**Kick-off: self-driving toy car for cats**

A pet-accessory brand wants a small car that drives itself about the floor and trails a feather for an indoor cat to chase. They pack on their own line and already sell a 2.4 GHz handset and feather refills, so the car has to suit all three. Volume is 200,000 a year. Factory cost should stay under 6 US dollars, without handset.

What it must do:
- Drive at random at 0.7 m/s or more on a hard floor at nominal battery voltage, and turn away from walls. Run in five-minute bouts, then sleep until the cat touches it. Obey the handset at 15 m.
- Play for 45 minutes on a charge.
- Get going again by itself after landing on its roof.
- Survive a cat standing on the roof (50 N) and biting a flank (25 N).

Limits:
- The car fits their tray: 85 mm long, 75 wide, 50 high. The lure and whatever carries it may lie beside it.
- Ready to play, no more than 100 mm high, to pass under beds.
- No more than 85 g.

Interfaces:
- Any USB-C lead charges it. Allow for a plug body of 12.35 × 6.5 mm.
- The refill is a feather tuft on a bound quill, 5.6 mm across and 12.5 long, 0.5 g. Other lures may weigh up to 3 g. Owners change lures without tools.

It lives among hair, dust and claws. Owners must be able to clear hair from the wheels without tools. Neither cat nor owner may reach the battery without tools.

We have the usual toy-trade resources: sheet-metal pressing, die casting, turning and milling, sewing, printing, blow and vacuum forming, plastic and rubber moulding, and circuit assembly. Suppliers cover wire goods, fasteners, small motors, cells and packaging.

---

## Turning away from a wall

The car meets furniture every few seconds, so turning matters more than straight running. A steered front axle with one drive motor is the obvious layout. With a 45.6 mm wheelbase and 30 degrees of lock it turns on a radius of 45.6 / tan 30° = 79 mm, and it must back off from every wall. It also needs a second actuator. Two driven wheels, each with its own motor, use the same two actuators and turn the car on the spot. The front then rests on one free roller that skids sideways in turns.

## Two motors inside 75 mm

I choose 12 × 10 mm flat-can motors, 16.2 mm long with the rear boss. From the motor's face to the outside of the wheel, the gears, bearing and wheel take 25 mm. End to end, two such drives measure 2 × (16.2 + 25) = 82 mm, which misses the tray. So the motors lie crosswise and overlap, one above the other, with 2.5 mm between the cans.

One ahead of the other, both in front of the axle, they would need different gear cases and covers on the two sides. Stacked, the left drive is the right one turned over about the car's length, and one set of tools makes both. The cost aim decides that.

## From 13,250 rpm to a chase

A worm would reduce the speed in one step, but a paw pushing the car would meet locked teeth. Three spur stages, 9:30, 10:32 and 10:30, give 32:1 and can be driven backwards. Under load the motor keeps 13,250 rpm, so the wheel makes 414 rpm. On a 36 mm tyre that is π × 36 × 414 / 60 = 780 mm/s.

The motor bridge limits each motor to 0.27 A, about 0.47 mN·m. At an assumed 73% efficiency the wheel gets 0.47 × 32 × 0.73 = 11 mN·m. The car weighs 0.74 N, and with its centre of mass about 13 mm ahead of the axle each tyre carries 0.26 N. Even at a friction of 1 it grips only 0.26 × 18 = 4.7 mN·m at a steady speed, so torque is ample. A hard start shifts weight onto the driven tyres, and on a grippy floor the motors can then lift the nose. That takes 0.74 × 13 = 9.6 mN·m from both wheels together, so the controller ramps each start.

The module is 0.4. Acetal gears run on nylon ones, so like never rubs on like. The shafts turn in greased plain bores moulded in the case and cover. Ball bearings and wheel encoders are left out for cost, and moves are timed.

## Where the cell can go

Two AAA cells weigh about 23 g against 7 g for a lithium pouch, and would bring the car to 91 g. The pouch is 3.7 V and 300 mAh, 32 × 20.5 × 6.2 mm at most. At 1.2 W it delivers 0.3 × 3.7 / 1.2 = 0.92 h.

Flat between motors and main board, with 1 mm of foam on each side, it would raise the roof from 44.2 to just over 50 mm. Flat ahead of the drive, it would run into the roller's bracket or, higher up, the charging socket. Upright across the car it clears both. It stands in a walled pocket, on foam.

## A cat on the roof

The 50 N acts 18 mm ahead of the axle. The roller takes 50 × 18 / 45.6 = 20 N and each driven wheel 15 N. The tyre touches the floor 4.6 mm outside the middle of the outer bearing, so the 2 mm steel shaft sees about 15 × 4.6 / 0.785 mm³ = 88 MPa. The whole 50 N on one wheel would make it 293 MPa, still far below the 1,100 MPa or so at which steel of 35 HRC breaks.

Inside, a boss under the roof stands on a hollow tower in the lower shell, close to the load, and two ribs of the upper shell press on the gear covers. A bite on a flank pushes the side panel's flange against ribs behind it.

The shells are ABS, 1.6 mm thick. The shaft bearings reach 21 mm from the middle plane, beyond the body's sides, and the seam lies 4 mm above the axle. Closed sides would stop the drive unit from being lowered in. Separate side panels, fitted to the unit first, solve this.

## A lure that also props the car

A car that runs either way up needs no righting, but the lure must stand above it. So its carrier does the propping: an elastomer stem with a ring at its end, leaning 20 degrees back. It keeps the overturned car off its roof until a tyre finds the floor. A wire stem would need a separate moulded plug.

The stem plugs into a keyed socket, so it packs separately. A nylon clip holds the refill and snaps over the ring. I estimate that the clip lets go at 10 N and the plug at 20 N, so a hard pull frees the lure first.

Glue would tie every refill to a clip, and the brand's refills are bare. So the quill wedges in a sleeve whose bore tapers by 1.5 degrees a side. At an assumed friction of 0.3 it holds (0.3 − 0.026) / (0.3 + 0.026) = 84% of the push that seated it: 15 N gives 12.6 N, more than the clip's 10 N. The taper takes quills from 5.5 to 5.7 mm, and about 4.5 mm of the quill stands out for finger and thumb.

## Hair, claws and the charging lead

Each wheel is an ABS hub with a silicone tyre, clicked over two prongs on a 4 mm hexagon. It should pull off at about 17 N. The hub's skirt overlaps a collar on the panel by 0.85 mm, which slows hair but doesn't seal. The acetal roller runs on a captive steel pin.

One silicone pad on the left flank is both the button and the flap over the USB-C socket. Its rear end is trapped behind the panel. The pad's seat is 14.6 mm high. Round ends alone would hold a full-size square plug 0.3 mm off it, so a rectangle of 12.95 × 7.1 mm is sunk round the socket as well.

## Boards and leads

The main board lies under the roof with the radio, motor bridges, charger, lamps and the vibration and tilt switches. An infrared emitter and receiver look forward through a dark polycarbonate windshield, in a black baffle that keeps stray light out. A small side board carries the socket and push switch. Eleven thin leads end in keyed plugs, and none crosses a moving joint.

## Tools for 200,000 a year

The plastic parts are injection moulded, which asks for draft (mostly 0.5 degrees) and a clear parting line, such as the seam between the shells. Tyres and pad are compression moulded, and their undercuts stretch off the tool. Shafts are cold headed from wire. Motors, cell, gear pins, feathers and screws are bought. All ten screws are 1.7 mm tapping, in three lengths.

## Putting it together

The motors are shut between the case halves. Pins, gears and shafts follow, then the covers, drive ends and side panels. The roller's bracket is screwed into the lower shell, and the drive unit is lowered in. The cell and main board come next, and the leads are plugged in, the cell last. Two screws from below close the body. Wheels and tail click on by hand. For repair, the same two screws open it.

## Against the brief

- **Tray:** met, 73.5 × 66.4 × 44.2 mm without the tail, against 85 × 75 × 50.
- **Height in play:** met, 87.5 mm against 100.
- **Mass:** met by estimate, 75 g against 85; to be weighed.
- **Speed:** met by calculation for a nominal motor, 0.78 m/s at 3.7 V against 0.7. One over 10% slow would miss it, so the speed tolerance has to be settled with the supplier.
- **Play time:** 55 minutes by calculation against 45; to be tested.
- **Random driving, wall sensing, five-minute bouts, waking, handset range, dust and claws:** to be tested. The handset's radio protocol has to be asked of the brand.
- **Righting:** to be tested. The tyres' grip, not the motors, limits the torque that swings the body over. Whether it is enough must be worked out for each way the car can lie.
- **50 N and 25 N:** to be tested. The shaft is safe on paper; the plastic parts aren't proved. Stresses in the tower, gear covers, drive ends, roller bracket and panel ribs are still to be calculated.
- **USB-C:** met for the plug body; the recess takes the whole 12.35 × 6.5 mm rectangle with at least 0.3 mm to spare on each side. Charging from any lead is to be tested; it needs a 5.1 kΩ pull-down on each CC pin, which isn't in the model yet.
- **Refill and lures:** to be tested. The refills come bare, and the owner pushes them into the sleeve by hand. The grip, 12.6 N on paper after a 15 N push, has to be tested against a cat's pull, and against an owner's, who draws a spent quill out by the end that stands out. A 3 g lure adds only 0.03 N × 22 mm = 0.7 mN·m towards lifting the nose.
- **Hair:** to be tested at the driven wheels, whose 17 N pull is an estimate; missed at the roller, whose pin must be picked clean in place. The roller must come out by hand, on an axle that snaps into the bracket from below; its hold against claws has to be tested, and so has whether fingers can pull so small a roller out. The snap itself has still to be worked out. Lips cut in the present cheeks would be 3.6 mm long and 2.9 mm wide, and by estimate each would take over 30 N to spread by 0.1 mm, too stiff for a hand. Slimmer ones must still hold against claws, and the cheeks above the axle must still carry the roller's 20 N.
- **Battery out of reach:** met; reaching or replacing it takes a screwdriver.
- **Cost:** not costed. Shared left and right drive parts, plain bores and timed moves serve it, but parts and assembly must be priced against the 6 dollars before release.

Two more points stay open. A determined cat may pull a wheel off, because the owner must be able to; the brand has to say what pull a wheel must withstand, and the prongs' barbs be shaped to it. And the gears rely on moulded centre distances: by estimate, the teeth barely hand over if the centres spread by 0.2 mm. The pin seats' position tolerance and the play in the bores have to be added up against that.

The model that follows still has the captive roller pin. It holds up the release, because it falls short of something you asked for.

design.py (build123d, millimetres) builds the pieces and their assembly, and ends with product, the parts list, where each made piece names the folder of its shop programs. Its other words: bodies: what moves as one, the first standing still; joins: how the copies of a body hold; joints: a tree, each at 0 in the pose drawn; couples: gears, screws, belts and cables; rolls: how it runs on the floor; cables: drawn only; order: each copy with the way it comes from, and how far; show: about six seconds of the product at work; slack: loose by nature, but captive; along: threaded on before the wire is fixed; limbs: a latch, tab or flap that bends as part of its piece; yearly: how many are made in a year; spec: the ratings, loads, sizes and flows of such a product; turn: leaves its place by turning; drives: what moves each axis; tools: tool points with their payload; tolerances: datums, sizes and fits that matter, by piece. Part 1 of 2:

FILE: design.py
"""Self-driving cat toy car. x points forward and y to the car's left; the origin lies on the floor under the axle."""

from functools import cache
from math import acos, asin, cos, degrees, pi, radians, sin, tan

from build123d import *


# Mouldings
wall, rib_t, draft = 1.6, 1.0, 0.5
gap = 0.1  # at the seam, and round the panels, windshield and bracket

# Body: its outline in the middle plane draws in to the outline of the side panels
nose_x, rear_x, roof_z, belly_z, seam_z, side_y = 55, -18.5, 44.2, 3.5, 22, 20.25
bonnet_run, boot_run, chin_run = 26, 23, 18  # lengths of the round corners
roof_fullness, belly_fullness, side_cut = 2, 2.8, 0.97
lip_out, lip_in, lip_h = 0.78, 1.56, 0.9  # from the skin

# Tapping screws
screw_d, screw_head_d, screw_l, body_screw_l, long_screw_l = 1.7, 3.2, 6, 8, 15
pilot_d, clear_d, boss_d, well_d, ear_t = 1.35, 1.9, 3.8, 3.5, 1.4
body_screws = [(-10.3, 0), (22, 0)]
tower_d, tower_z = 5.4, 33.6  # the front body screw's hollow post

# Side panels
panel_x, panel_l, panel_h = 18, 51.4, 25
flange_w, flange_y, lead_in, ramp = 0.8, 17.5, 0.3, 0.8
rear_rib_x, clamp_rib_x, front_rib_x, tip_rib_x = 6, 15.9, 31, 42
rib_reach, clamp_reach, socket_boss_d, socket_grip = 2, 2.8, 5.4, 0.04
groove_pitch, groove_w, groove_h, groove_angle, panel_border = 1.85, 0.7, 0.3, 56, 0.9
field_x, field_l, field_h = 29.5, 20, 5.5
collar_in, collar_out, collar_h = 7.4, 9.6, 1.8  # hair guard under the hub's skirt

# Windshield
shield_w, shield_x, shield_z, shield_r = 28.8, 28, 24, 5
stakes = [(x, side * y, z) for x, y, z in ((31, 6, 39.4), (49, 8.4, 23.8)) for side in (1, -1)]
ledge_w, ledge_l, ledge_z = 18, 1.3, 40.2
stake_d, stake_head_d, stake_head_h, stake_post_d, lug_w, lug_t = 1.4, 2.4, 0.5, 2, 3.6, 1.2

# Wheels; heights are from the tyre's inner face
axle_z, tyre_y = 18, 21.2
tread = [(axle_z, 1.9), (17.5, 5), (16, 7.3), (13.5, 9.3), (10.5, 10.6), (7, 11.5)]
seat = [(15.6, 1.5), (15.1, 4.4), (13.9, 6.1), (12.1, 7.5), (9.8, 8.5), (7, 9.3)]
cap_d, cap_h = 14, 12
flute_count, flute_r, flute_sweep = 24, 2.6, 26
flute_depths = (-0.12, 0.27, 0.42, 0.4, 0.27, 0.13, -0.05)  # from the tread to the cap
bead_d, lip_d, key_count, key_w, key_h = 27.2, 13.6, 6, 2.4, 1.8
hex_af, hex_l, hex_y, hex_play, socket_d = 4, 9.3, 22.1, 0.1, 6.4
catch_z, cap_z, spigot_r = 8.5, 10.4, 5.7
prong_gap, barb_h, barb_w, barb_angle = 1.7, 0.45, 2, 35

# Front roller
roller_x, roller_d, roller_w, cheek_d = 45.6, 12, 3.2, 7.2
bracket_x, bracket_l, bracket_w, fork_w = 45, 15, 7.6, 3.7
wing_z, wing_w, axle_pin_d, axle_pin_l, axle_pin_grip, roller_web = 13, 5.6, 1.5, 7, 0.02, 2.5
bracket_screws = [(44, 6.6), (44, -6.6)]
skid_x, skid_y, skid_d, skid_z, skid_slope = 34, 12.5, 2, 2.6, 20

# Tail and teaser
tail_x, tail_z, tail_lean, tail_seat_lean = body_screws[0][0], 38.5, 20, 39
stem_l, stem_d, ring_d, ring_wire, flare_d = 41.8, 2.9, 17.6, 3, 8.4
plug_x, plug_y, plug_l, plug_play, slit_w, slit_z = 3, 4, 7, 0.1, 1, 36.2
latch_z, latch_w, latch_h, latch_angle = 34.4, 1.8, 0.45, 25
sleeve_d, sleeve_l, sleeve_drop, hook_r, hook_wire, hook_gap = 8, 11.5, 7.6, 2.75, 2, 2
hook_at, teaser_swing, teaser_splay = 24, 5, 15
quill_d, quill_l = 5.6, 12.5
quill_out, quill_room, quill_seat_d, quill_taper = 4.5, 2, 5.45, 1.5  # it stands out of the sleeve, and a thinner one goes in further
plume_l, plume_crush, crush_toward = 25, 0.35, 20  # the feathers spread less on the side of the car

# Gear train: in a gear case z runs outward from the middle plane, and x forward from the axle
module, shift, backlash, pressure_angle = 0.4, 0.4, 0.08, 20
pinion_addendum, wheel_addendum, root_clearance = 0.9, 1.2, 0.2  # in modules
stages = [(9, 30), (10, 32), (10, 30)]  # pinion and wheel, from the motor on: 32 to 1
first_span, second_span, third_span = (module * (pinion + wheel) / 2 for pinion, wheel in stages)
second_pin, first_pin = (third_span, 0), (third_span + second_span, 0)
motor_angle = 127
motor_at = (first_pin[0] + first_span * cos(radians(motor_angle)), first_span * sin(radians(motor_angle)))
motor_d, motor_flats, motor_l, motor_boss_l, motor_shaft_d, motor_shaft_l, tag_x = 12, 10, 15, 1.2, 1, 2.9, 4.2
plate_in, plate_out, cover_in, cover_out, journal_end = 8.25, 9.3, 16, 17, 21
first_face, second_face, third_face = (9.8, 11), (11.5, 13.1), (13.6, 15.6)
pin_d, pin_l, pin_foot, pin_seat_end, pin_cap_end = 1, 12, 5.4, 17.7, 18.6
shaft_d, shaft_l, shaft_y, shaft_end_d, shaft_step_l, bore_play, end_play = 2, 21, 4, 1.8, 0.3, 0.1, 0.15
pin_play, pin_grip, pinion_grip, knurl_grip, thrust_d = 0.07, 0.01, 0.06, 0.1, 3.1
rooms = [((0, 0), 13.4), (first_pin, 13.4), (second_pin, 14.2), (motor_at, 5.4)]  # centre and diameter round each gear
tie_screw, cover_screw, journal_d = (2.2, 9.8), (21.3, -8.6), 6

# Cell and boards
cell_x, cell_z, cell_t, cell_w, cell_h = 25, 10, 6.2, 32, 20.5  # a 602030 pack at its largest, with its protection board
foam_t, foam_room, foam_w, foam_h, foam_r = 1.5, 1, 20, 5, 1
pocket_t, pocket_rear_w, pocket_rib_pitch, front_pad_y = 0.9, 15, 2.4, -3.5
board_t, board_z, board_w, board_front, board_notch = 1, 31.5, 28, 40.5, (33, 6.5)
board_screws, board_pass_d = [(-3.6, 0), (34.8, 0)], 4.8
sockets = {"right motor": (4.4, 8, -90, 2), "left motor": (4.4, -8, -90, 2),
           "cell": (28, -10.2, 0, 3), "side board": (29.2, 9.7, 90, 4)}  # x, y, turn, ways
socket_pitch, socket_h = 1.2, 1.4
eye_x, eye_y, eye_drop, eye_reach, eye_d, eye_pitch = 38.4, 3.2, 3, 3.8, 3, 2.54
side_board_x, side_board_in, side_board_out, side_board_h = 33.4, 7.3, side_y - wall - gap / 2, 16
guide_l, guide_lap = 4, 0.7
side_leads = [(9.4 + 2 * k, 6.4) for k in range(4)]
lead_d, lead_hole_d = 0.6, 0.7

# Button pad, over the switch and the charging socket
pad_x, pad_l, pad_h, pad_t, pad_y, pad_border = 31.3, 17, 12.6, 1.2, side_y - groove_h, 1
usb_w, usb_h, usb_l, usb_mouth = 8.94, 3.26, 6.8, (8.34, 2.56)  # USB Type-C receptacle
usb_plug, usb_room = (6.5, 12.35), 0.3  # the largest plug body, and the room on each side of it
usb_y, button_stroke = 16.4, 0.55
usb_x, usb_legs = side_board_x + board_t + usb_h / 2, [(s * 4.32, y) for s in (1, -1) for y in (3, -0.8)]
switch_y, switch_h, switch_reach = 16.5, 1.35, 2.1
plunger_w, plunger_h, plunger_play, flap_root = 1.6, 3, 0.25, -1.8
plunger_x, anchor_end = side_board_x - plunger_w / 2 - gap, flap_root - 2 * gap
anchor_w, anchor_t, peg_d, peg_angles = 3.6, 1.1, 1.4, (105, 180, 255)

FROM_BASE = (Align.CENTER, Align.CENTER, Align.MIN)


# ---------------------------------------------------------------- shared features

def post(at, d, end, root, slope=draft):
    """A round boss or hole along z, d across at its end and wider by the draft at its root."""
    h = abs(root - end)
    return Solid.make_cone(d / 2, d / 2 + h * tan(radians(slope)), h, Plane((*at[:2], end), x_dir=(1, 0, 0), z_dir=(0, 0, root - end)))


def rib(xs, ys, end, root, r=0, slope=draft):
    """A rib or pocket along z that spans xs and ys at its end, with corners of radius r."""
    middle, length, width = (sum(xs) / 2, sum(ys) / 2), abs(xs[1] - xs[0]), abs(ys[1] - ys[0])
    with BuildPart() as part:
        for z, more in ((end, 0), (root, abs(root - end) * tan(radians(slope)))):
            with BuildSketch(Plane.XY.offset(z)), Locations(middle):
                if r and 2 * r >= width:
                    SlotOverall(length + 2 * more, width + 2 * more)
                elif r:
                    RectangleRounded(length + 2 * more, width + 2 * more, r + more)
                else:
                    Rectangle(length + 2 * more, width + 2 * more)
        loft(ruled=True)
    return part.part


def flange_rib(xs, side, end, root, reach):
    """A rib behind a side panel's flange, with a ramp that leads the flange in."""
    face_y = flange_y - 1.5 * gap
    blade = rib(xs, (side * (face_y - reach), side * face_y), end, root).solid()
    tip = blade.faces().sort_by(Axis.Z)[0 if end < root else -1]
    return blade.chamfer(min(ramp, reach / 2), None, [tip.edges().sort_by(Axis.Y)[0 if side < 0 else -1]])


def about(middle, size):
    return middle - size / 2, middle + size / 2


def polar(r, angle):
    return r * cos(radians(angle)), r * sin(radians(angle))


def turned(points):
    """A solid of revolution about z, from its (radius, z) corners."""
    with BuildPart() as part:
        with BuildSketch(Plane.XZ):
            Polygon(*points, align=None)
        revolve(axis=Axis.Z)
    return part.part


# ---------------------------------------------------------------- body

def skin_rows(up, inset):
    """Outlines across the body, inset from the skin: y, rear, front, height from the seam, rear and front corner."""
    def drawn_in(t, fullness):
        return (1 - (1 - abs(t) ** fullness) ** (1 / fullness)) / (1 - (1 - side_cut ** fullness) ** (1 / fullness))

    middle = (rear_x + inset, nose_x - inset, *(size - inset for size in (
        (roof_z - seam_z, boot_run, bonnet_run) if up > 0 else (seam_z - belly_z, chin_run, chin_run))))
    r, straight = panel_h / 2 - 0.2 - 0.4 * inset, (panel_l - panel_h) / 2
    edge = (panel_x - straight - r, panel_x + straight + r, r, r, r)
    fullness = (2, 2, roof_fullness if up > 0 else belly_fullness, 2, 2)
    across = [sin(k / 6 * asin(side_cut)) for k in range(-6, 7)]
    return [(t / side_cut * (side_y + gap - 0.92 * inset), *(a + (b - a) * drawn_in(t, n) for a, b, n in zip(middle, edge, fullness))) for t in across]


@cache
def skin(up, inset=0):
    """The solid body above (1) or below (-1) the seam."""
    sections, steps = [], 6
    for y, rear, front, height, rear_run, front_run in skin_rows(up, inset):
        corner = [polar(1, 90 * k / steps) for k in range(steps + 1)]
        crown = [(front - front_run + (rear + rear_run - front + front_run) * k / 4, 1) for k in (1, 2, 3)]
        arch = [*((front - front_run * (1 - c), s) for c, s in corner), *crown, *((rear + rear_run * (1 - c), s) for c, s in corner[::-1])]
        points = [Vector(x, y, seam_z + up * height * s) for x, s in arch]
        ways = [Vector(-tan(radians(2)), 0, way * up) * (height * pi / 2 / steps) for way in (1, -1)]
        curve = Edge.make_spline(points, ways, parameters=list(range(len(points))), scale=False)
        sections.append(Wire([curve, Edge.make_line(points[-1], points[0])]))
    return Solid.make_loft(sections)


def seam_plate(inset, low, high):
    """The body's outline at the seam, inset from the skin, between two heights."""
    rows = skin_rows(1, inset)
    with BuildPart() as plate:
        with BuildSketch(Plane.XY.offset(low)):
            with BuildLine():
                rear, front = (Spline([(row[k], row[0]) for row in rows]) for k in (1, 2))
                Line(rear @ 0, front @ 0)
                Line(rear @ 1, front @ 1)
            make_face()
        extrude(amount=high - low, dir=(0, 0, 1))
    return plate.part


def panel_opening(more=gap, reach=2 * side_y):
    """The outline of the side panels, carried across the body."""
    with BuildPart() as opening:
        with BuildSketch(Plane.XZ), Locations((panel_x, seam_z)):
            SlotOverall(panel_l + 2 * more, panel_h + 2 * more)
        extrude(amount=reach, both=True)
    return opening.part


def panel_rebate(up):
    """Room behind the wall for the flanges of both panels."""
    between = rib((rear_x, nose_x), about(0, 2 * (flange_y + rib_t) + gap), seam_z + up * (panel_h / 2 + 1), seam_z - up * 2)
    return panel_opening(flange_w + gap) & between


def shield_opening(less=0):
    """What the windshield takes out of the body, open upward and forward."""
    with BuildPart() as opening:
        add(rib((shield_x + less, nose_x + 2 * shield_r), about(0, shield_w - 2 * less), shield_z + less / 2, roof_z + 2 * shield_r))
        fillet(opening.edges(), shield_r - less)
    return opening.part


def stake_lug(x, y, z, end, root, slope=draft):
    """The plan of a lug that reaches from the shell under the windshield."""
    reach = (x - lug_w / 2, nose_x - wall) if z < shield_z else (shield_x - lug_t, x + lug_w / 2)
    return rib(reach, about(y, lug_w), end, root, slope=slope)


def tail_socket(more=0):
    return rib(about(tail_x, plug_x + 2 * more), about(0, plug_y + 2 * more), tail_z - plug_l - 0.5 - more, roof_z, r=1 + more)


def tail_windows():
    """Two windows, cored from below, behind whose upper edges the tail's barbs catch."""
    return [rib(about(tail_x, latch_w), (side * plug_y / 2, side * (plug_y / 2 + 2 * lug_t)), latch_z, tail_z - plug_l - 1.8, slope=3) for side in (1, -1)]


def bracket_slot(less=0):
    return rib(about(bracket_x, bracket_l - 2 * less), about(0, bracket_w - 2 * less), belly_z - wall, wing_z + 4, r=bracket_w / 2, slope=2)


def screw_seats():
    """Where the heads of the body screws bear: under the gear case's lug, and under the top of the tower."""
    return [(*at, z - lug_t) for at, z in zip(body_screws, (axle_z - ear_t / 2, board_z - gap))]


def screw_wells(more=0):
    """The hollows that open in the belly: wells for the body screws, and the cores of the board's posts."""
    return [*(post(at, well_d + 2 * more, at[2] + more, 0) for at in screw_seats()),
            *(post(at, 1.7 + 2 * more, board_z - screw_l - 4 + more, 0) for at in board_screws)]


def cover_half_height():
    """From the axle to the gear cover's flat top or bottom, where the shells' ribs clamp it."""
    return rooms[0][1] / 2 + rib_t + 0.02


def cell_pocket():
    """Walls all round the cell, two ribs under its pad, and a ramped stop that takes the plug's push on the side board."""
    top, front, end_y = cell_z + cell_h, cell_x + cell_t + foam_room, cell_w / 2 + gap
    outer_y, stop_y = flange_y - 2.5 * gap, side_board_in - 2 * gap
    with BuildPart() as pocket:
        add(rib((cell_x - 0.4, front + pocket_t + gap), about(0, 2 * outer_y), top, belly_z))
        add(rib((cell_x - 2 * wall, front - gap), about(0, 2 * end_y), belly_z - gap, top + gap), mode=Mode.SUBTRACT)
        add(rib((cell_x - 2 * wall, front), about(0, 2 * end_y + 2 * gap), top - 1.2, top + gap, slope=25), mode=Mode.SUBTRACT)
        # Ways for the switch and the board's guides on the left, and for the cell's leads on the right
        add(rib((front - 0.5, nose_x), (stop_y - gap, side_y), seam_z - side_board_h / 2 - 1.5, top + gap), mode=Mode.SUBTRACT)
        add(rib((cell_x - wall, front - rib_t), (-side_y, 1 - end_y), top - 5, top + gap), mode=Mode.SUBTRACT)
        stop = rib((front + pocket_t / 2, side_board_x + board_t + rib_t), (stop_y - rib_t, stop_y), top - rib_t, belly_z).solid()
        add(stop.chamfer(rib_t / 2, None, [stop.faces().sort_by(Axis.Z)[-1].edges().sort_by(Axis.Y)[-1]]))
        add(rib((cell_x - 2 * gap - pocket_t, cell_x - 2 * gap), about(0, pocket_rear_w), top - 2, belly_z))
        with Locations(*((cell_x + cell_t / 2 + side * pocket_rib_pitch / 2, 0) for side in (1, -1))):
            add(rib(about(0, rib_t), about(0, 2 * end_y + pocket_t), cell_z - foam_room, belly_z))
    return pocket.part


def make_upper_shell():
    rim_z, inside = seam_z + gap / 2, skin(1, wall / 2)
    with BuildPart() as shell:
        add(skin(1))
        split(bisect_by=Plane.XY.offset(rim_z))
        add(skin(1, wall), mode=Mode.SUBTRACT)
        # Lip that sets it on the lower shell
        add(seam_plate(lip_out, rim_z - lip_h, rim_z) - seam_plate(lip_in, seam_z - wall, seam_z + wall))
        # Side openings, with a rebate and ribs that trap the panels; the long ribs also hold the gear covers down
        add([panel_opening(), panel_rebate(1)], mode=Mode.SUBTRACT)
        short_end = seam_z + panel_h / 2 - 2
        for xs, end, reach in ((about(rear_rib_x, rib_t), short_end, rib_reach), (about(clamp_rib_x, rib_t), axle_z + cover_half_height(), clamp_reach),
                               (about(front_rib_x, rib_t), short_end, rib_reach), ((tip_rib_x, nose_x), seam_z + 0.5, rib_t)):
            for side in (1, -1):
                add(flange_rib(xs, side, end, roof_z, reach) & inside)
        # Windshield opening
        ledge = rib(about(shield_x, 2 * ledge_l + 0.4), about(0, ledge_w), ledge_z, roof_z)
        add(ledge & inside)
        add(shield_opening(), mode=Mode.SUBTRACT)
        add(ledge & skin(1, wall + gap / 2))
        for x, y, z in stakes:
            add(stake_lug(x, y, z, z - lug_t, z) & inside)
            if z > shield_z:
                add(rib((shield_x - ledge_l, shield_x + ledge_l + 0.2), about(y, lug_w + 0.4), z - lug_t - gap, ledge_z + gap))
            add(post((x, y), stake_d + gap, z - lug_t - gap, z + gap), mode=Mode.SUBTRACT)
        # Bosses for the body screws: the rear one under the tail's socket, the front one short and cored to the roof
        add(tail_socket(lug_t) & inside)
        for at, end, root, floor in zip(body_screws, (axle_z + ear_t / 2, tower_z), (tail_z - plug_l, roof_z - wall / 2),
                                        (axle_z + body_screw_l - lug_t, roof_z - wall + 2 * gap)):
            add(post(at, 2 * screw_d - gap, end, root))
            add(post(at, pilot_d - gap, floor, end - gap), mode=Mode.SUBTRACT)
        # Flat seat and keyed socket for the tail
        with Locations(Location((tail_x, 0, tail_z), (0, -tail_seat_lean, 0))):
            Cylinder(flare_d, wall, align=FROM_BASE, mode=Mode.SUBTRACT)
        add([tail_socket(), *tail_windows()], mode=Mode.SUBTRACT)
    return shell.part


def make_lower_shell():
    rim_z, inside, floor_z = seam_z - gap / 2, skin(-1, wall / 2), belly_z + wall - 0.3
    rear_screw, front_screw = body_screws
    with BuildPart() as shell:
        add(skin(-1))
        split(bisect_by=Plane.XY.offset(rim_z), keep=Keep.BOTTOM)
        add(skin(-1, wall), mode=Mode.SUBTRACT)
        # Step for the upper shell's lip
        add(seam_plate(lip_out - gap / 2, rim_z - lip_h - gap, seam_z + wall), mode=Mode.SUBTRACT)
        # Side openings, with a rebate and ribs that trap the panels; the gear covers rest on the middle ribs
        add([panel_opening(), panel_rebate(-1)], mode=Mode.SUBTRACT)
        seat_z = axle_z - cover_half_height()
        for xs, end, reach in ((about(rear_rib_x, rib_t), seat_z - 0.5, rib_reach), (about(clamp_rib_x, rib_t), seat_z, clamp_reach),
                               ((tip_rib_x, nose_x), rim_z - lip_h - 0.5, rib_t)):
            for side in (1, -1):
                add(flange_rib(xs, side, end, belly_z, reach) & inside)
        # Pocket for the cell
        pocket = cell_pocket()
        add(pocket & inside)
        add(pocket.split(Plane.XY.offset(axle_z)))
        # Post for the gear case's lug, and a tower that brings the front body screw up through the main board
        add(post(rear_screw, well_d + 2 * rib_t + gap, axle_z - ear_t / 2, belly_z) & inside)
        add([post(front_screw, tower_d, board_z - gap, floor_z), post(front_screw, boss_d, tower_z, board_z - gap)])
        add([post(at, clear_d, at[2] - gap, tower_z + gap) for at in screw_seats()], mode=Mode.SUBTRACT)
        # Posts for the main board and the roller bracket
        for at, root in zip(board_screws, (floor_z + 0.4, floor_z)):
            add(post(at, boss_d, board_z, root))
            add(post(at, pilot_d - gap, board_z - screw_l - 3, board_z + gap), mode=Mode.SUBTRACT)
        for at in bracket_screws:
            add(post(at, boss_d, wing_z, belly_z) & inside)
            add(post(at, pilot_d - gap / 2, wing_z - screw_l - gap, wing_z + gap), mode=Mode.SUBTRACT)
        add([bracket_slot(), *screw_wells()], mode=Mode.SUBTRACT)
        # Domed skids, 6 outside the lines from the tyres to the roller: they clear a 2.5 cord, and catch a heel at 22 degrees, before the chin scrapes
        for side in (1, -1):
            skid = post((skid_x, side * skid_y), skid_d, skid_z, belly_z + 2, slope=skid_slope)
            add(skid.fillet(1.2, [skid.edges().sort_by(Axis.Z)[0]]))
    return shell.part


def make_windshield(staked=True):
    """Dark, but clear to infrared. Its four pegs are upset under the shell's lugs."""
    inside = skin(1, wall / 2)
    with BuildPart() as shield:
        add(skin(1))
        add(shield_opening(gap), mode=Mode.INTERSECT)
        add(skin(1, wall), mode=Mode.SUBTRACT)
        for x, y, z in stakes:
            add(post((x, y), stake_post_d, z, roof_z) & inside)
            tip = z - lug_t - stake_head_h * (1 if staked else (stake_head_d / stake_d) ** 2)
            with Locations((x, y, tip)):
                Cylinder(stake_d / 2, z - tip, align=FROM_BASE)
                if staked:
                    Cylinder(stake_head_d / 2, stake_head_h, align=FROM_BASE)
    return shield.part


# ---------------------------------------------------------------- side panels and button pad

def panel_blank(hand, plain):
    """A grooved side panel about the axle, z outward; hand is 1 on the right. plain is the sketch that stays smooth."""
    middle = (panel_x, hand * (seam_z - axle_z))
    with BuildPart() as panel:
        with BuildSketch(Plane.XY.offset(flange_y)), Locations(middle):
            SlotOverall(panel_l, panel_h)
        extrude(amount=side_y - flange_y)
        # Flange that lies behind the shells' wall
        with BuildSketch(Plane.XY.offset(flange_y)), Locations(middle):
            SlotOverall(panel_l + 2 * flange_w, panel_h + 2 * flange_w)
        flange = extrude(amount=rib_t, mode=Mode.PRIVATE)
        add(flange.chamfer(lead_in, None, flange.edges().group_by(Axis.Z)[-1]))
        with BuildSketch(Plane.XY.offset(flange_y)), Locations(middle):
            SlotOverall(panel_l - 2 * lug_t, panel_h - 2 * lug_t)
        extrude(amount=side_y - wall - flange_y, mode=Mode.SUBTRACT)
        with BuildSketch(Plane.XY.offset(side_y), mode=Mode.PRIVATE) as grooves:
            with Locations(Location(middle, hand * groove_angle)), GridLocations(0, groove_pitch, 1, 25):
                Rectangle(panel_l, groove_w)
            with Locations(middle):
                SlotOverall(panel_l - 2 * panel_border, panel_h - 2 * panel_border, mode=Mode.INTERSECT)
            Circle(collar_out / 2 + panel_border, mode=Mode.SUBTRACT)
            add(plain, mode=Mode.SUBTRACT)
        extrude(Sketch([face for face in grooves.sketch.faces() if face.area > 0.8]), amount=-groove_h, mode=Mode.SUBTRACT)
        # Collar under the hub's skirt, and the seat on the gear cover's journal
        with BuildSketch(Plane.XY.offset(side_y)):
            Circle(collar_out / 2)
            Circle(collar_in / 2, mode=Mode.SUBTRACT)
        extrude(amount=collar_h)
        seat_r = journal_d / 2 + gap
        add(turned([(0, flange_y), (seat_r + 0.3, flange_y), (seat_r + 0.3, side_y - wall), (seat_r, side_y - wall + 0.3), (seat_r, side_y), (0, side_y)]), mode=Mode.SUBTRACT)
        # Hexagon socket whose flats grip the cover's round front cap, so that the panel goes in with the drive unit
        add(post(first_pin, socket_boss_d, cover_out + gap, side_y - wall))
        with BuildSketch(Plane.XY.offset(cover_out + gap)), Locations(first_pin):
            RegularPolygon((thrust_d - socket_grip) / 2, 6, major_radius=False)
        extrude(amount=side_y - wall - cover_out - gap, mode=Mode.SUBTRACT)
        add(post(first_pin, thrust_d - 2 * gap, cover_out + gap + lead_in, cover_out, slope=45), mode=Mode.SUBTRACT)
    return panel.part


def make_right_panel():
    with BuildSketch() as name_field, Locations((field_x, seam_z - axle_z)):
        RectangleRounded(field_l, field_h, 1.5)
    return panel_blank(1, name_field.sketch)


def anchor_outline(more):
    """The button pad's fixed rear end, more outside its edge."""
    with BuildSketch() as outline:
        SlotOverall(pad_l + 2 * more, pad_h + 2 * more)
        with Locations((anchor_end + min(more, gap), 0)):
            Rectangle(pad_l, 2 * pad_l, align=(Align.MIN, Align.CENTER), mode=Mode.SUBTRACT)
    return outline.sketch


def anchor_pegs():
    return [(x - (pad_l - pad_h) / 2, y) for x, y in (polar((pad_h + anchor_w) / 2, angle) for angle in peg_angles)]


def make_left_panel():
    line, back = axle_z - seam_z, side_y - wall
    with BuildSketch() as surround:
        with Locations((pad_x, line)):
            SlotOverall(pad_l + 2 * pad_border, pad_h + 2 * pad_border)
        with Locations((usb_x, line)):
            Rectangle(usb_plug[0] + 2 * usb_room, usb_plug[1] + 2 * usb_room)
    with BuildPart() as panel:
        add(panel_blank(-1, surround.sketch))
        # The pad's seat, with square corners for the body of a USB Type-C plug, 12.35 x 6.5
        with BuildSketch(Plane.XY.offset(pad_y)):
            add(surround.sketch)
        extrude(amount=groove_h, mode=Mode.SUBTRACT)
        # Openings that the charging socket, the pad's plunger and its rear end fill
        with BuildSketch(Plane.XY.offset(pad_y)):
            with Locations((usb_x, line)):
                RectangleRounded(usb_h + 2 * gap, usb_w + 2 * gap, 1)
            with Locations((plunger_x, line)):
                SlotOverall(plunger_h + 2 * plunger_play, plunger_w + 2 * plunger_play, rotation=90)
            with Locations((pad_x, line)):
                add(anchor_outline(gap))
        extrude(amount=-wall, mode=Mode.SUBTRACT)
        # Pegs through the pad's flange
        for x, y in anchor_pegs():
            peg = post((pad_x + x, line + y), peg_d, flange_y, back)
            add(peg.chamfer(lead_in, None, [peg.edges().sort_by(Axis.Z)[0]]))
        # Two guides in which the side board is glued
        slot_xs, slot_ys, mouth = about(side_board_x + board_t / 2, board_t + gap), about(line, side_board_h + gap), back - guide_l
        with BuildPart(mode=Mode.PRIVATE) as guides:
            for side, edge in zip((-1, 1), slot_ys):
                add(rib((slot_xs[0] - pocket_t, slot_xs[1] + pocket_t), (edge - side * guide_lap, edge + side * pocket_t), mouth, back))
            add([rib(slot_xs, slot_ys, back, mouth), rib(slot_xs, slot_ys, mouth + 2 * lead_in, mouth, slope=30)], mode=Mode.SUBTRACT)
        add(guides.part)
    return panel.part


def make_button_pad():
    """Button and socket flap in one, 70 Shore A; z points outward from its back."""
    panel_t = pad_y - side_y + wall
    with BuildPart() as pad:
        with BuildSketch():
            SlotOverall(pad_l, pad_h)
        extrude(amount=pad_t)
        fillet(pad.edges().group_by(Axis.Z)[-1], 0.6)
        # Thin web round the plunger, which rests on the switch
        add(rib((flap_root + 2 * gap, usb_x - pad_x - 1.6), about(0, 8), button_stroke, 0, r=1.5), mode=Mode.SUBTRACT)
        with BuildSketch(Plane.XY.offset(button_stroke)), Locations((plunger_x - pad_x, 0)):
            SlotOverall(plunger_h, plunger_w, rotation=90)
        extrude(amount=switch_y + switch_reach - pad_y - button_stroke)
        # Bung that grips in the socket's mouth, clear of its tongue
        with BuildSketch(), Locations((usb_x - pad_x, 0)):
            SlotOverall(usb_mouth[0] + gap, usb_mouth[1] + gap, rotation=90)
            Rectangle(1, 6.9, mode=Mode.SUBTRACT)
        extrude(amount=-1.5)
        # Its rear end passes through the panel; the flange lies on three pegs, shut in by the end wall of the cell's pocket
        extrude(anchor_outline(0), amount=panel_t, dir=(0, 0, -1))
        with BuildSketch(Plane.XY.offset(-panel_t)):
            add(anchor_outline(anchor_w))
            with Locations(*anchor_pegs()):
                Circle(peg_d / 2, mode=Mode.SUBTRACT)
        extrude(amount=-anchor_t)
    return pad.part


# ---------------------------------------------------------------- wheels

def flute():
    """The cutter of one swept flute, which runs out at the cap and at the tread."""
    dome = Edge.make_spline([Vector(r, 0, z) for r, z in tread], [Vector(0, 0, 1), Vector(-1, 0, 0.2)])
    shares, path = [k / (len(flute_depths) - 1) for k in range(len(flute_depths))], []
    for share, depth in zip(shares, flute_depths):
        along = 0.14 + 0.85 * share
        way = dome % along
        centre = dome @ along + Vector(way.Z, 0, -way.X) * (flute_r - depth)
        path.append(centre.rotate(Axis.Z, -flute_sweep * (1 - share) ** 1.2))
    spine = Edge.make_spline(path)
    return Solid.make_loft([Wire.make_circle(flute_r, Plane(spine @ share, x_dir=Vector(0, 1, 0).cross(spine % share), z_dir=spine % share))
                            for share in shares])


@cache
def make_right_tyre():
    """A domed shell with a bead that is stretched over the hub's rim, and a lip 3% under the cap's size; z points outward."""
    rim_r, rim_z = seat[0]
    with BuildPart() as shell:
        with BuildSketch(Plane.XZ):
            with BuildLine():
                Spline(tread, tangents=[(0, 1), (-1, 0.2)])
                Polyline(tread[-1], (lip_d / 2, tread[-1][1] - gap), (lip_d / 2, seat[-1][1]), seat[-1])
                Spline(seat)
                Polyline(seat[0], (bead_d / 2, rim_z), (bead_d / 2, 0), (axle_z - tread[0][1], 0))
                RadiusArc((axle_z - tread[0][1], 0), tread[0], -tread[0][1])
            make_face()
        revolve(axis=Axis.Z)
        cutter = flute()
        with PolarLocations(0, flute_count, 360 / flute_count / 4):
            add(cutter, mode=Mode.SUBTRACT)
        # Keys that sit in the notches of the hub's rim
        with BuildSketch(Plane.XY.offset(rim_z)), PolarLocations(rim_r - 0.6, key_count, 180 / key_count):
            Rectangle(2, key_w)
        extrude(amount=key_h)
    return shell.part


def make_left_tyre():
    with BuildPart() as shell:
        add(mirror(make_right_tyre(), Plane.XZ, mode=Mode.PRIVATE))
    return shell.part


def make_hub():
    """The dome that carries the tyre, a skirt that keeps hair off the axle, and a hexagon socket for the drive end"""
    (rim_r, rim_z), cap_r, dome_t = seat[0], cap_d / 2, 1.4
    under = [(rim_r - dome_t, rim_z), (13.8, 3.9), (12.9, 5.1), (11.4, 6.3), (9.3, 7.2), (cap_r, 7.9)]
    socket_z, web_z = hex_y - tyre_y + gap / 2, catch_z - 1.3
    with BuildPart() as hub:
        with BuildSketch(Plane.XZ):
            with BuildLine():
                Polyline(seat[-1], (cap_r, cap_z), (spigot_r + 0.35, cap_z), (spigot_r + gap / 2, cap_z - 0.3), (spigot_r + gap / 2, catch_z), (0, catch_z),
                         (0, web_z), (spigot_r, web_z), (spigot_r + gap, 0), (cap_r - gap, 0), under[-1])
                Spline(under)
                Line(under[0], seat[0])
                Spline(seat)
            make_face()
        revolve(axis=Axis.Z)
        add(post((0, 0), socket_d, socket_z, web_z))
        with PolarLocations(0, 3, 30):
            add(rib((2.8, cap_r - 0.8), about(0, rib_t + gap), collar_h + 0.5, web_z))
        with BuildSketch(Plane.XY.offset(socket_z)):
            RegularPolygon(hex_af / 2, 6, major_radius=False)
        extrude(amount=cap_h, mode=Mode.SUBTRACT)
        add(post((0, 0), hex_af - gap, socket_z + 0.45, socket_z, slope=45), mode=Mode.SUBTRACT)
        with BuildSketch(Plane.XY.offset(rim_z)), PolarLocations(rim_r - 0.6, key_count, 180 / key_count):
            Rectangle(3, key_w)
        extrude(amount=key_h, mode=Mode.SUBTRACT)
    return hub.part


def make_hub_cap():
    """The white centre of a wheel; its spigot is solvent-bonded in the hub."""
    cap_r, foot = cap_d / 2, catch_z + 0.4
    with BuildPart() as cap:
        with BuildSketch(Plane.XZ):
            with BuildLine():
                Polyline((0, cap_h), (0, cap_z + 0.2), (spigot_r - 1, cap_z + 0.2), (spigot_r - 0.95, foot), (spigot_r, foot), (spigot_r, cap_z),
                         (cap_r, cap_z), (cap_r, tread[-1][1] - gap), (cap_r - 0.3, cap_h - 0.3))
                TangentArc((0, cap_h), (cap_r - 0.3, cap_h - 0.3), tangent=(1, 0))
            make_face()
        revolve(axis=Axis.Z)
    return cap.part


def make_drive_end():
    """Hexagon on the output shaft's knurl. The wheel stops on its collar and clicks over two prongs, which let go at 17 N"""
    collar_t, flat, shaft_end = hex_y - journal_end - end_play, (hex_af - hex_play) / 2, shaft_y + shaft_l - hex_y
    catch = catch_z + tyre_y - hex_y
    peak = catch + barb_h / tan(radians(barb_angle))
    with BuildPart() as end:
        with BuildSketch():
            RegularPolygon(flat, 6, major_radius=False)
        extrude(amount=hex_l)
        chamfer(end.edges().group_by(Axis.Z)[-1], 0.3)
        with BuildSketch():
            Circle(journal_d / 2 - gap)
        extrude(amount=-collar_t)
        with BuildSketch(Plane.YZ):
            Polygon((prong_gap / 2, catch), (flat, catch), (flat + barb_h, peak), (flat + barb_h, peak + gap), (flat - 0.3, hex_l), (prong_gap / 2, hex_l), align=None)
            mirror(about=Plane.YZ)
        extrude(amount=barb_w / 2, both=True)
        with BuildSketch(Plane.YZ), Locations((0, shaft_end + 0.2)):
            RectangleRounded(prong_gap, hex_l, 0.5, align=(Align.CENTER, Align.MIN))
        extrude(amount=hex_af, both=True, mode=Mode.SUBTRACT)
        add(pressed_bore(shaft_end_d - knurl_grip, -collar_t, shaft_end + 0.8), mode=Mode.SUBTRACT)
    return end.part


# ---------------------------------------------------------------- front roller

def make_roller():
    with BuildPart() as roller:
        Cylinder(roller_d / 2, roller_w)
        fillet(roller.edges().filter_by(GeomType.CIRCLE), roller_w / 2 - gap)
        # The faces are relieved behind the cheeks, and short hubs run against them
        for side in (1, -1):
            add(post((0, 0), cheek_d - 1, side * roller_web / 2, side * roller_w, slope=25), mode=Mode.SUBTRACT)
            add(post((0, 0), 3.2, side * (fork_w / 2 - end_play), 0, slope=3))
        Hole(axle_pin_d / 2 + bore_play)
    return roller.part


def make_roller_bracket():
    """A well that ends flush with the skin, and two round cheeks that take the roller's pin."""
    top, centre = wing_z + ear_t, (roller_x, roller_d / 2)
    with BuildPart() as cheeks:
        with BuildSketch(Plane.XZ), Locations((roller_x, centre[1] + 3)):
            SlotCenterToCenter(6, cheek_d, rotation=90)
        extrude(amount=bracket_w / 2 - 0.15, both=True)
        fillet(cheeks.edges().filter_by(Axis.Y, reverse=True), 0.6)
    with BuildPart() as bracket:
        add(skin(-1))
        add(bracket_slot(gap), mode=Mode.INTERSECT)
        add(cheeks.part)
        split(bisect_by=Plane.XY.offset(top), keep=Keep.BOTTOM)
        # Wings for its screws
        with BuildSketch(Plane.XY.offset(wing_z)), Locations((bracket_screws[0][0], 0)):
            SlotCenterToCenter(2 * bracket_screws[0][1], wing_w, rotation=90)
        extrude(amount=ear_t)
        with Locations(*((*at, top) for at in bracket_screws)):
            Hole(clear_d / 2, ear_t)
        add(rib(about(bracket_x + gap, bracket_l - 2.2), about(0, fork_w - 0.15), wing_z, 0, r=fork_w / 2), mode=Mode.SUBTRACT)
        # The pin is pressed through both cheeks from the left; the sides of the shell's slot then stand before its ends
        with Locations(Location((roller_x, 0, centre[1]), (-90, 0, 0))):
            add(pressed_bore(axle_pin_d - axle_pin_grip, bracket_w / 2 + gap, -bracket_w), mode=Mode.SUBTRACT)
    return bracket.part


# ---------------------------------------------------------------- tail and teaser

def make_tail():
    """Shore 55 D, stiff enough to prop the overturned car; z runs up the stem from the seat on the roof."""
    tilt, neck = tail_lean - tail_seat_lean, stem_l - ring_d / 2
    seat_plane = Plane.XY.rotated((0, tilt, 0))
    with BuildPart() as tail:
        for z, d, share in ((0, flare_d, 1), (0.9, 6.4, 0.8), (2.2, 5.1, 0.5), (4, 4.4, 0.2), (6.5, 4, 0)):
            with BuildSketch(Plane.XY.offset(z).rotated((0, tilt * share, 0))):
                Circle(d / 2)
        loft()
        with Locations((0, 0, 6.5)):
            Cone(2, stem_d / 2, neck - 6.5 - 4, align=FROM_BASE)
        for z, width in ((neck - 4, stem_d), (neck - 2.6, 3.2), (neck - 1.3, 4.3), (neck + 0.2, 7)):
            with BuildSketch(Plane.XY.offset(z)):
                Ellipse(stem_d / 2 - (width - stem_d) / 14, width / 2)
        loft()
        with Locations((0, 0, stem_l)):
            Torus(ring_d / 2, ring_wire / 2, rotation=(0, 90, 0))
        # Plug, upright in the car and oblong so that the ring faces forward
        with BuildPart(mode=Mode.PRIVATE) as plug:
            with BuildSketch(Plane.XY.rotated((0, tail_lean, 0)).offset(2)):
                RectangleRounded(plug_x - plug_play, plug_y - plug_play, 1)
            extrude(amount=-plug_l - 4)
            split(bisect_by=Plane.XY.offset(0.3 - plug_l * cos(radians(tail_lean))))
            chamfer(plug.faces().sort_by(Axis.Z)[0].edges(), lead_in)
            split(bisect_by=seat_plane, keep=Keep.BOTTOM)
            # Two prongs, whose barbs click into the socket's windows and let go at about 20 N
            side, top, upright = (plug_y - plug_play) / 2, latch_z - tail_z + 0.15, Plane.YZ.rotated((0, tail_lean, 0))
            peak = top - latch_h / tan(radians(latch_angle))
            with BuildSketch(upright):
                Polygon((0, top), (side, top), (side + latch_h, peak), (side + latch_h, peak - gap), (side - gap, peak - 1.4), (0, peak - 1.4), align=None)
                mirror(about=Plane.YZ)
            extrude(amount=latch_w / 2 - 0.2, both=True)
            with BuildSketch(upright), Locations((0, slit_z - tail_z - plug_l / 2)):
                SlotOverall(plug_l, slit_w, rotation=90)
            extrude(amount=plug_x, both=True, mode=Mode.SUBTRACT)
        add(plug.part)
    return tail.part


def make_teaser_clip():
    """A sleeve for the feathers under an open hook, which springs by 1 over the ring: 5 N on, 10 N off. The origin is the middle of the hook's eye."""
    foot, wire_r = -sleeve_drop - sleeve_l, hook_wire / 2
    spur_z = -hook_wire - hook_gap
    with BuildPart() as clip:
        with BuildSketch(Plane.XY.offset(-sleeve_drop)):
            Circle(sleeve_d / 2)
        extrude(amount=-sleeve_l)
        fillet(clip.edges().filter_by(GeomType.CIRCLE), 0.3)
        with BuildSketch(Plane.XY), Locations((hook_r, 0)):
            Circle(wire_r)
        revolve(axis=Axis((0, 0, 0), (0, -1, 0)), revolution_arc=180)
        # The front leg carries the hook; the rear one stops short, so that the ring springs in between
        root = [(-sleeve_drop - 0.4, 2.9, 2.4), (-sleeve_drop + 1.2, 2.85, 1.4), (-sleeve_drop + 3.2, hook_r, wire_r + gap)]
        for side, sections in ((1, [*root, (0, hook_r, wire_r)]), (-1, [*root[:2], (spur_z, hook_r, wire_r)])):
            for z, x, half in sections:
                with BuildSketch(Plane.XY.offset(z)), Locations((side * x, 0)):
                    Ellipse(wire_r if z > -sleeve_drop else wire_r - 0.3, half)
            loft()
        # Round tips lead the ring in and out
        for z, turn in ((0, 180), (spur_z, 0)):
            with Locations(Location((-hook_r, 0, z), (turn, 0, 0))):
                Sphere(wire_r, arc_size1=0, align=None)
        # The quill wedges in a tapered bore
        add([post((0, 0), quill_seat_d, foot + quill_l - quill_out + quill_room, foot, slope=quill_taper),
             post((0, 0), quill_d - 1.4, -sleeve_drop + gap, foot)], mode=Mode.SUBTRACT)
    return clip.part


def make_feather_tuft():
    """Dyed feathers on a bound quill; the origin lies at the quill's lower end."""
    with BuildPart() as tuft:
        with Locations((0, 0, -0.8)):
            Cylinder(quill_d / 2, quill_l + 0.8, align=FROM_BASE)
        for count, spread, root_r, length in ((17, 28, 2.2, plume_l - 1), (11, 19, 1.5, plume_l), (5, 9, 0.7, plume_l + 1)):
            with BuildPart(mode=Mode.PRIVATE) as plume:
                for z, width, thick in ((0, 0.7, 0.4), (0.3 * length, 2.6, 0.9), (0.86 * length, 5.2, 1.1), (length, 1.4, 0.3)):
                    with BuildSketch(Plane.XY.offset(-z)):
                        Polygon((thick / 2, 0), (0, width / 2), (-thick / 2, 0), (0, -width / 2), align=None)
                loft(ruled=True)
            for turn in (count * 7 + 360 * k / count for k in range(count)):
                lean = spread * (1 - plume_crush * max(0, cos(radians(turn - crush_toward))))
                with Locations(Rotation(0, 0, turn) * Location((root_r, 0, -0.2), (0, -lean, 0)) * Rotation(0, 0, 18)):
                    add(plume.part)
    return tuft.part


# ---------------------------------------------------------------- gearbox

def teeth(count):
    """Involute teeth. Pinions are shifted outward, wheels inward as far. The wheels' long teeth keep the contact ratio over 1 with the centres 0.2 apart."""
    x, addendum, mate_addendum = (shift, pinion_addendum, wheel_addendum) if count < 17 else (-shift, wheel_addendum, pinion_addendum)
    pitch_r, alpha = module * count / 2, radians(pressure_angle)
    base_r, root_r, tip_r = pitch_r * cos(alpha), pitch_r + module * (x - mate_addendum - root_clearance), pitch_r + module * (x + addendum)
    thickness = module * (pi / 2 + 2 * x * tan(alpha)) - backlash / 2

    def flank(r, middle, side):
        roll = acos(base_r / max(r, base_r))
        return polar(r, middle + side * degrees(thickness / 2 / pitch_r + tan(alpha) - alpha - tan(roll) + roll))

    edges, pitch = [], 360 / count
    for middle in (k * pitch for k in range(count)):
        for side in (-1, 1):
            edges.append(Edge.make_line(flank(root_r, middle, side), flank(base_r, middle, side)))
            edges.append(Edge.make_three_point_arc(*(flank(r, middle, side) for r in (base_r, (2 * base_r + tip_r) / 3, tip_r))))
        edges.append(Edge.make_three_point_arc(flank(tip_r, middle, -1), polar(tip_r, middle), flank(tip_r, middle, 1)))
        edges.append(Edge.make_three_point_arc(flank(root_r, middle, 1), polar(root_r, middle + pitch / 2), flank(root_r, middle + pitch, -1)))
    return Face(Wire(edges))


def pressed_bore(d, mouth, end):
    """A bore that grips a knurl or a pin, with a lead-in at its mouth."""
    throat = mouth + (lead_in if end > mouth else -lead_in)
    return turned([(0, mouth), (d / 2 + 0.25, mouth), (d / 2, throat), (d / 2, end), (0, end)])


def make_pinion():
    with BuildPart() as pinion:
        with BuildSketch():
            add(teeth(stages[0][0]))
        extrude(amount=motor_shaft_l - 0.8)
        add(pressed_bore(motor_shaft_d - pinion_grip, 0, motor_shaft_l), mode=Mode.SUBTRACT)
    return pinion.part


def compound_gear(wheel, pinion, face, next_face):
    """A wheel and the next stage's pinion on one hub, free on a pin."""
    with BuildPart() as gear:
        with BuildSketch(Plane.XY.offset(face[0])):
            add(teeth(wheel))
        extrude(amount=face[1] - face[0])
        with BuildSketch(Plane.XY.offset(face[1])):
            add(teeth(pinion))
        extrude(amount=next_face[1] + gap - face[1])
        low, high, r = face[0], cover_in - 2 * gap, (pin_d + bore_play) / 2
        add(post((0, 0), 2.8, high, next_face[1] + gap))
        add(turned([(0, low), (r + 0.2, low), (r, low + 0.3), (r, high), (0, high)]), mode=Mode.SUBTRACT)
    return gear.part


def make_first_gear():
    return compound_gear(stages[0][1], stages[1][0], first_face, second_face)


def make_second_gear():
    return compound_gear(stages[1][1], stages[2][0], second_face, third_face)


def make_output_gear():
    """It goes on over the smooth inner end of its shaft."""
    with BuildPart() as gear:
        with BuildSketch(Plane.XY.offset(third_face[0])):
            add(teeth(stages[2][1]))
        extrude(amount=third_face[1] - third_face[0])
        with BuildSketch(Plane.XY.offset(third_face[1])):
            Circle(shaft_d + gap)
        extrude(amount=cover_in - end_play - third_face[1])
        add(pressed_bore(shaft_d - knurl_grip, cover_in - end_play, third_face[0]), mode=Mode.SUBTRACT)
    return gear.part


def shaft_profile():
    """(radius, z) of the output shaft, which steps down at the end of its journal."""
    r, end_r, step = shaft_d / 2, shaft_end_d / 2, journal_end - shaft_y
    return [(0, 0), (r - lead_in, 0), (r, lead_in), (r, step), (end_r, step + shaft_step_l), (end_r, shaft_l - lead_in), (end_r - lead_in, shaft_l), (0, shaft_l)]


def make_output_shaft():
    """Hardened to 35 HRC, and diamond-knurled under the output gear and the drive end. The outer knurl's crests stay under 2, so that the cover's bore passes them."""
    with BuildPart() as shaft:
        add(turned(shaft_profile()))
    return shaft.part


def gear_room(more, end, root):
    """The outline round the gears, more outside their room."""
    (_, d), _, *others = rooms
    return [rib((-d / 2 - more, first_pin[0] + d / 2 + more), about(0, d + 2 * more), end, root, r=d),
            *(post(at, size + 2 * more, end, root) for at, size in others)]

def make_gear_case():
    """Half of the drive unit: cradles for both motors inside, the floor of one gear train outside."""
    motors = [motor_at, (motor_at[0], -motor_at[1])]
    ties = [tie_screw, (tie_screw[0], -tie_screw[1])]
    cradle_d, flat_y = motor_d + 2 * rib_t + 0.2, motor_at[1] + motor_flats / 2
    rear_lug = body_screws[0][0]
    with BuildPart() as case:
        with BuildSketch(Plane.XY.offset(plate_in)):
            with Locations((first_pin[0] / 2, 0)):
                SlotCenterToCenter(first_pin[0], rooms[0][1] + 2 * rib_t + 0.4)
            with Locations(*motors):
                Circle(cradle_d / 2 + 2 * gap)
            Rectangle(4 * first_pin[0], 2 * flat_y, mode=Mode.INTERSECT)
            for x, y in ties:
                with Locations((x + 2, y * 0.88)):
                    SlotCenterToCenter(4.6, boss_d + 0.4, rotation=-30 * y / abs(y))
            with Locations((cover_screw[0] - 1, cover_screw[1] + 1.7)):
                SlotCenterToCenter(4, boss_d + 0.4, rotation=-60)
            # The plate runs straight from the ties to the lug, without a notch
            edge = [tie_screw, (tie_screw[0] - 1, tie_screw[1] + 1.7), (rear_lug - 2.6, 2.5)]
            Polygon(*edge, *((x, -y) for x, y in edge[::-1]), align=None)
        extrude(amount=plate_out - plate_in)
        # Cradles, open at the outer flats of the motors
        for at in motors:
            add(post(at, cradle_d, 0, plate_in, slope=1) & rib(about(at[0], 2 * cradle_d), about(0, 2 * flat_y - 1.2), 0, plate_in))
        add([post(at, thrust_d, pin_foot - rib_t, plate_in) for at in (first_pin, second_pin)])
        for at in motors:
            flats = rib(about(at[0], 2 * motor_d), about(at[1], motor_flats + 0.04), plate_in, -gap)
            add(post(at, motor_d + 0.04, plate_in, -gap, slope=0.7) & flats, mode=Mode.SUBTRACT)
        # Way out for the other motor's leads
        add(rib((motor_at[0] - cradle_d / 2 - 0.3, motor_at[0]), about(-motor_at[1], 2.2), plate_in, -gap), mode=Mode.SUBTRACT)
        # Bosses: the output shaft's blind bearing, which meets its twin and takes the push of the drive end; the ties; the cover's screw
        add([post((0, 0), shaft_d + 2.4, shaft_y - 1.5, plate_in), post((0, 0), shaft_d + 0.4, 0, shaft_y - 1.5)])
        add([post(at, boss_d, 0, plate_in) for at in ties])
        add(post(cover_screw, boss_d, plate_out - screw_l + 0.6, plate_in))
        # Half lug, which the rear body screw clamps between the shells
        add(rib(about(rear_lug, 5), about(0, ear_t), 0, plate_in))
        # A web to the bearing, and gussets, for a cat's weight on the roof
        add(rib((rear_lug + 2, -shaft_d), about(0, ear_t), shaft_y - 1.4, plate_in))
        for x, height in ((rear_lug - 1.9, 4.8), (rear_lug + 1.9, 7.4)):
            for z, size in ((3.2, (rib_t, ear_t)), (plate_in, (rib_t + gap, height))):
                with BuildSketch(Plane.XY.offset(z)), Locations((x, 0)):
                    Rectangle(*size)
            loft()
        with BuildSketch(Plane.XZ), Locations((rear_lug, 0)):
            Circle(clear_d / 2)
        extrude(amount=ear_t, both=True, mode=Mode.SUBTRACT)
        # Pilot for the cover, round the output shaft
        with BuildSketch(Plane.XY.offset(plate_out)):
            Circle(rooms[0][1] / 2)
            Circle(rooms[0][1] / 2 - rib_t, mode=Mode.SUBTRACT)
            with Locations((2.5, 0)):
                Rectangle(rooms[0][1], 2 * rooms[0][1], align=(Align.MIN, Align.CENTER), mode=Mode.SUBTRACT)
        extrude(amount=0.9)
        with Locations((0, 0, plate_out)):
            CounterSinkHole((shaft_d + bore_play) / 2, shaft_d / 2 + 0.35, plate_out - shaft_y + 2 * gap)
            with Locations(motor_at):
                Hole(rooms[3][1] / 2 - gap, plate_out - plate_in)
        # Thrust bosses under the compound gears; their pins are pressed in down to the floor
        for at, (face, _) in ((first_pin, first_face), (second_pin, second_face)):
            top, r = face - gap, (pin_d - pin_grip) / 2
            add(post(at, thrust_d, top, plate_out))
            with Locations(at):
                add(turned([(0, pin_foot), (r, pin_foot), (r, top - lead_in), (r + 0.2, top), (0, top)]), mode=Mode.SUBTRACT)
        add([post(ties[0], clear_d - gap, -gap, plate_out), post(ties[1], pilot_d - gap, plate_out, -gap),
             post(cover_screw, pilot_d - gap / 2, plate_out - screw_l, plate_out)], mode=Mode.SUBTRACT)
    return case.part


def make_gear_cover():
    """A cup over one gear train, with the output shaft's outer bearing."""
    with BuildPart() as cover:
        add(gear_room(rib_t, cover_out, plate_out))
        with BuildSketch(Plane.XY.offset(plate_out)):
            with Locations((tie_screw[0], tie_screw[1] - 1.5)):
                SlotCenterToCenter(3, boss_d + 0.2, rotation=90)
            with Locations((cover_screw[0] - 1, cover_screw[1] + 1.7)):
                SlotCenterToCenter(4, boss_d + 0.2, rotation=-60)
        extrude(amount=ear_t)
        add(gear_room(0, cover_in, plate_out - gap), mode=Mode.SUBTRACT)
        journal = post((0, 0), journal_d, journal_end, cover_out)
        add(journal.chamfer(0.3, None, [journal.edges().sort_by(Axis.Z)[-1]]))
        # Caps that seat the gear pins' outer ends, and back the side panel
        for at in (first_pin, second_pin):
            cap = post(at, thrust_d, pin_cap_end, cover_out)
            add(cap.chamfer(2 * gap, None, [cap.edges().sort_by(Axis.Z)[-1]]))
        with Locations(Location((0, 0, cover_in), (180, 0, 0))):
            CounterSinkHole((shaft_d + bore_play) / 2, shaft_d / 2 + 0.35, journal_end)
            with Locations(first_pin, second_pin):
                CounterSinkHole((pin_d + pin_play) / 2, pin_d / 2 + 0.2, pin_seat_end - cover_in)
        with Locations(*((*at, plate_out + ear_t) for at in (tie_screw, cover_screw))):
            Hole(clear_d / 2, ear_t)
    return cover.part


def make_motor_can():
    """N20 flat-can motor; its face lies at z = 0."""
    with BuildPart() as can:
        with BuildSketch():
            Circle(motor_d / 2)
            Rectangle(motor_d, motor_flats, mode=Mode.INTERSECT)
        extrude(amount=-motor_l)
        chamfer(can.faces().filter_by(Plane.XY).edges(), 0.3)
        Cylinder(2, 0.6, align=FROM_BASE)
        with Locations((0, 0, -motor_l - motor_boss_l)):
            Cylinder(2.5, motor_boss_l, align=FROM_BASE)
        with Locations(*((side * tag_x, 0, -motor_l - 1) for side in (1, -1))):
            Box(0.3, 1.5, 1, align=FROM_BASE)
        add(armature(0.04, 0.2), mode=Mode.SUBTRACT)
    return can.part


def armature(play=0, air=0):
    r, stack_r = (motor_shaft_d + play) / 2, 3.8 + air
    return turned([(0, -motor_l - play), (r, -motor_l - play), (r, -11.5 - air), (stack_r, -11.5 - air), (stack_r, -2 + air),
                   (r, -2 + air), (r, motor_shaft_l - 0.15), (r - 0.15, motor_shaft_l), (0, motor_shaft_l)])


def make_motor_rotor():
    with BuildPart() as rotor:
        add(armature())
    return rotor.part


def dowel(d, length):
    with BuildPart() as pin:
        Cylinder(d / 2, length, align=FROM_BASE)
        chamfer(pin.edges().filter_by(GeomType.CIRCLE), d / 10)
    return pin.part


def make_gear_pin():
    return dowel(pin_d, pin_l)


def make_roller_pin():
    return dowel(axle_pin_d, axle_pin_l)


def tapping_screw(length):
    r, head_r = screw_d / 2, screw_head_d / 2
    with BuildPart() as screw:
        add(turned([(0, -length), (0.15, -length), (r, 0.8 * screw_d - length), (r, 0), (head_r, 0), (head_r, 0.8), (1.1, 1.4), (0, 1.4)]))
        with BuildSketch(Plane.XY.offset(0.6)):
            Rectangle(1.7, 0.4)
            Rectangle(0.4, 1.7)
        extrude(amount=1, mode=Mode.SUBTRACT)
    return screw.part


def make_screw():
    return tapping_screw(screw_l)


def make_body_screw():
    return tapping_screw(body_screw_l)


def make_tie_screw():
    return tapping_screw(long_screw_l)


# ---------------------------------------------------------------- electrics

def main_board_outline():
    half, tab, (notch_x, notch_y) = board_w / 2, board_screws[0][0] - 3, board_notch
    with BuildSketch() as outline:
        Polygon((0, -half), (board_front - 2, -half), (board_front, 2 - half), (board_front, notch_y), (notch_x, notch_y), (notch_x, half),
                (0, half), (0, 3.2), (tab, 3.2), (tab, -3.2), (0, -3.2), align=None)
        fillet(outline.vertices(), 1)
        with Locations(body_screws[1]):
            Circle(board_pass_d / 2, mode=Mode.SUBTRACT)
    return outline.sketch


def make_main_board():
    with BuildPart() as board:
        extrude(main_board_outline(), amount=board_t, dir=(0, 0, 1))
        with Locations(*((*at, board_t) for at in board_screws)):
            Hole(clear_d / 2)
        with Locations((eye_x, eye_y, board_t), (eye_x, -eye_y, board_t)), GridLocations(0, eye_pitch, 1, 2):
            Hole(0.45)
    return board.part


def side_board_outline():
    with BuildSketch() as outline, Locations(((side_board_in + side_board_out) / 2, 0)):
        RectangleRounded(side_board_out - side_board_in, side_board_h, 0.5)
    return outline.sketch


def make_side_board():
    """Upright across the car: its x is the car's y, its y is height above the seam."""
    with BuildPart() as board:
        extrude(side_board_outline(), amount=board_t)
        with BuildSketch():
            with Locations(*side_leads):
                Circle(lead_hole_d / 2)
            with Locations(*((usb_y - y, x) for x, y in usb_legs)):
                SlotOverall(1.2, 0.6)
        extrude(amount=board_t, mode=Mode.SUBTRACT)
    return board.part


def make_usb_socket():
    """Six-pin USB Type-C receptacle; its mouth looks along -y."""
    mouth = Plane.XZ.offset(usb_l / 2)
    with BuildPart() as socket:
        with BuildSketch(mouth), Locations((0, usb_h / 2)):
            RectangleRounded(usb_w, usb_h, 1.3)
        extrude(amount=-usb_l)
        with Locations(*((x, y, -0.9) for x, y in usb_legs)):
            Box(0.3, 0.9, 2.3, align=FROM_BASE)
        with BuildSketch(mouth), Locations((0, usb_h / 2)):
            SlotOverall(*usb_mouth)
        extrude(amount=-6.2, mode=Mode.SUBTRACT)
        with BuildSketch(mouth.offset(-1.7)), Locations((0, usb_h / 2)):
            Rectangle(6.7, 0.7)
        extrude(amount=-4.5)
    return socket.part


def make_push_switch():
    """Side-push tact switch; its stem looks along -y."""
    with BuildPart() as switch:
        Box(3.5, 2.9, switch_h, align=FROM_BASE)
        with BuildSketch(Plane.XZ), Locations((0, switch_h / 2)):
            RectangleRounded(1.7, 1.1, 0.2)
        extrude(amount=switch_reach)
    return switch.part


def make_eye():
    """A 3 mm infrared emitter or phototransistor that hangs under the board on bent leads and looks along x."""
    with BuildPart() as eye:
        with BuildSketch(Plane.XZ):
            with BuildLine():
                Polyline((0, 5.3), (0, 0), (1.9, 0), (1.9, 1), (eye_d / 2, 1), (eye_d / 2, 3.8))
                RadiusArc((eye_d / 2, 3.8), (0, 5.3), -eye_d / 2)
            make_face()
        revolve(axis=Axis.Z)
        with BuildSketch(Plane.XZ):
            with BuildLine():
                FilletPolyline((0, 0.2), (0, -eye_reach), (-eye_drop - board_t - 0.5, -eye_reach), radius=0.8)
            trace(line_width=0.5)
        lead = extrude(amount=0.25, both=True, mode=Mode.PRIVATE)
        with GridLocations(0, eye_pitch, 1, 2):
            add(lead)
    return eye.part


def make_sensor_baffle():
    """Two black tubes that slip over the emitter and the receiver and run on to the windshield, and a fin that is glued on the board's edge."""
    length, edge = 11, board_front - eye_x - eye_reach
    with BuildPart() as baffle:
        add(rib(about(0, 5.7), about(0, 2 * eye_y + 5.7), length, 0, r=2.6))
        add(eye_place.inverse() * skin(1, wall + 3 * gap), mode=Mode.INTERSECT)
        add(rib((-eye_drop - board_t - lug_t, 2), about(0, wall), edge - 3.2, 0))
        add(rib(about(-eye_drop - board_t / 2, board_t + gap), about(0, 2 * wall), edge, edge - 3.4), mode=Mode.SUBTRACT)
        with Locations((0, eye_y), (0, -eye_y)):
            r = eye_d / 2 + gap
            add(turned([(0, 0), (2.05, 0), (2, 1), (r + 0.25, 1), (r + 0.03, 1.3), (r, 3.6), (r + 0.25, length), (0, length)]), mode=Mode.SUBTRACT)
    return baffle.part


def plug_outline(ways, more=0):
    """A low wire-to-board plug; its leads leave along -y, and a key at one side lets it in one way only."""
    with BuildSketch() as outline:
        with Locations((0, -0.55)):
            Rectangle(socket_pitch * ways + 0.6 + 2 * more, 3.1 + 2 * more)
        with Locations((socket_pitch * (ways - 1) / 2, 1.2)):
            Rectangle(0.8 + 2 * more, 0.6 + 2 * more)
    return outline.sketch
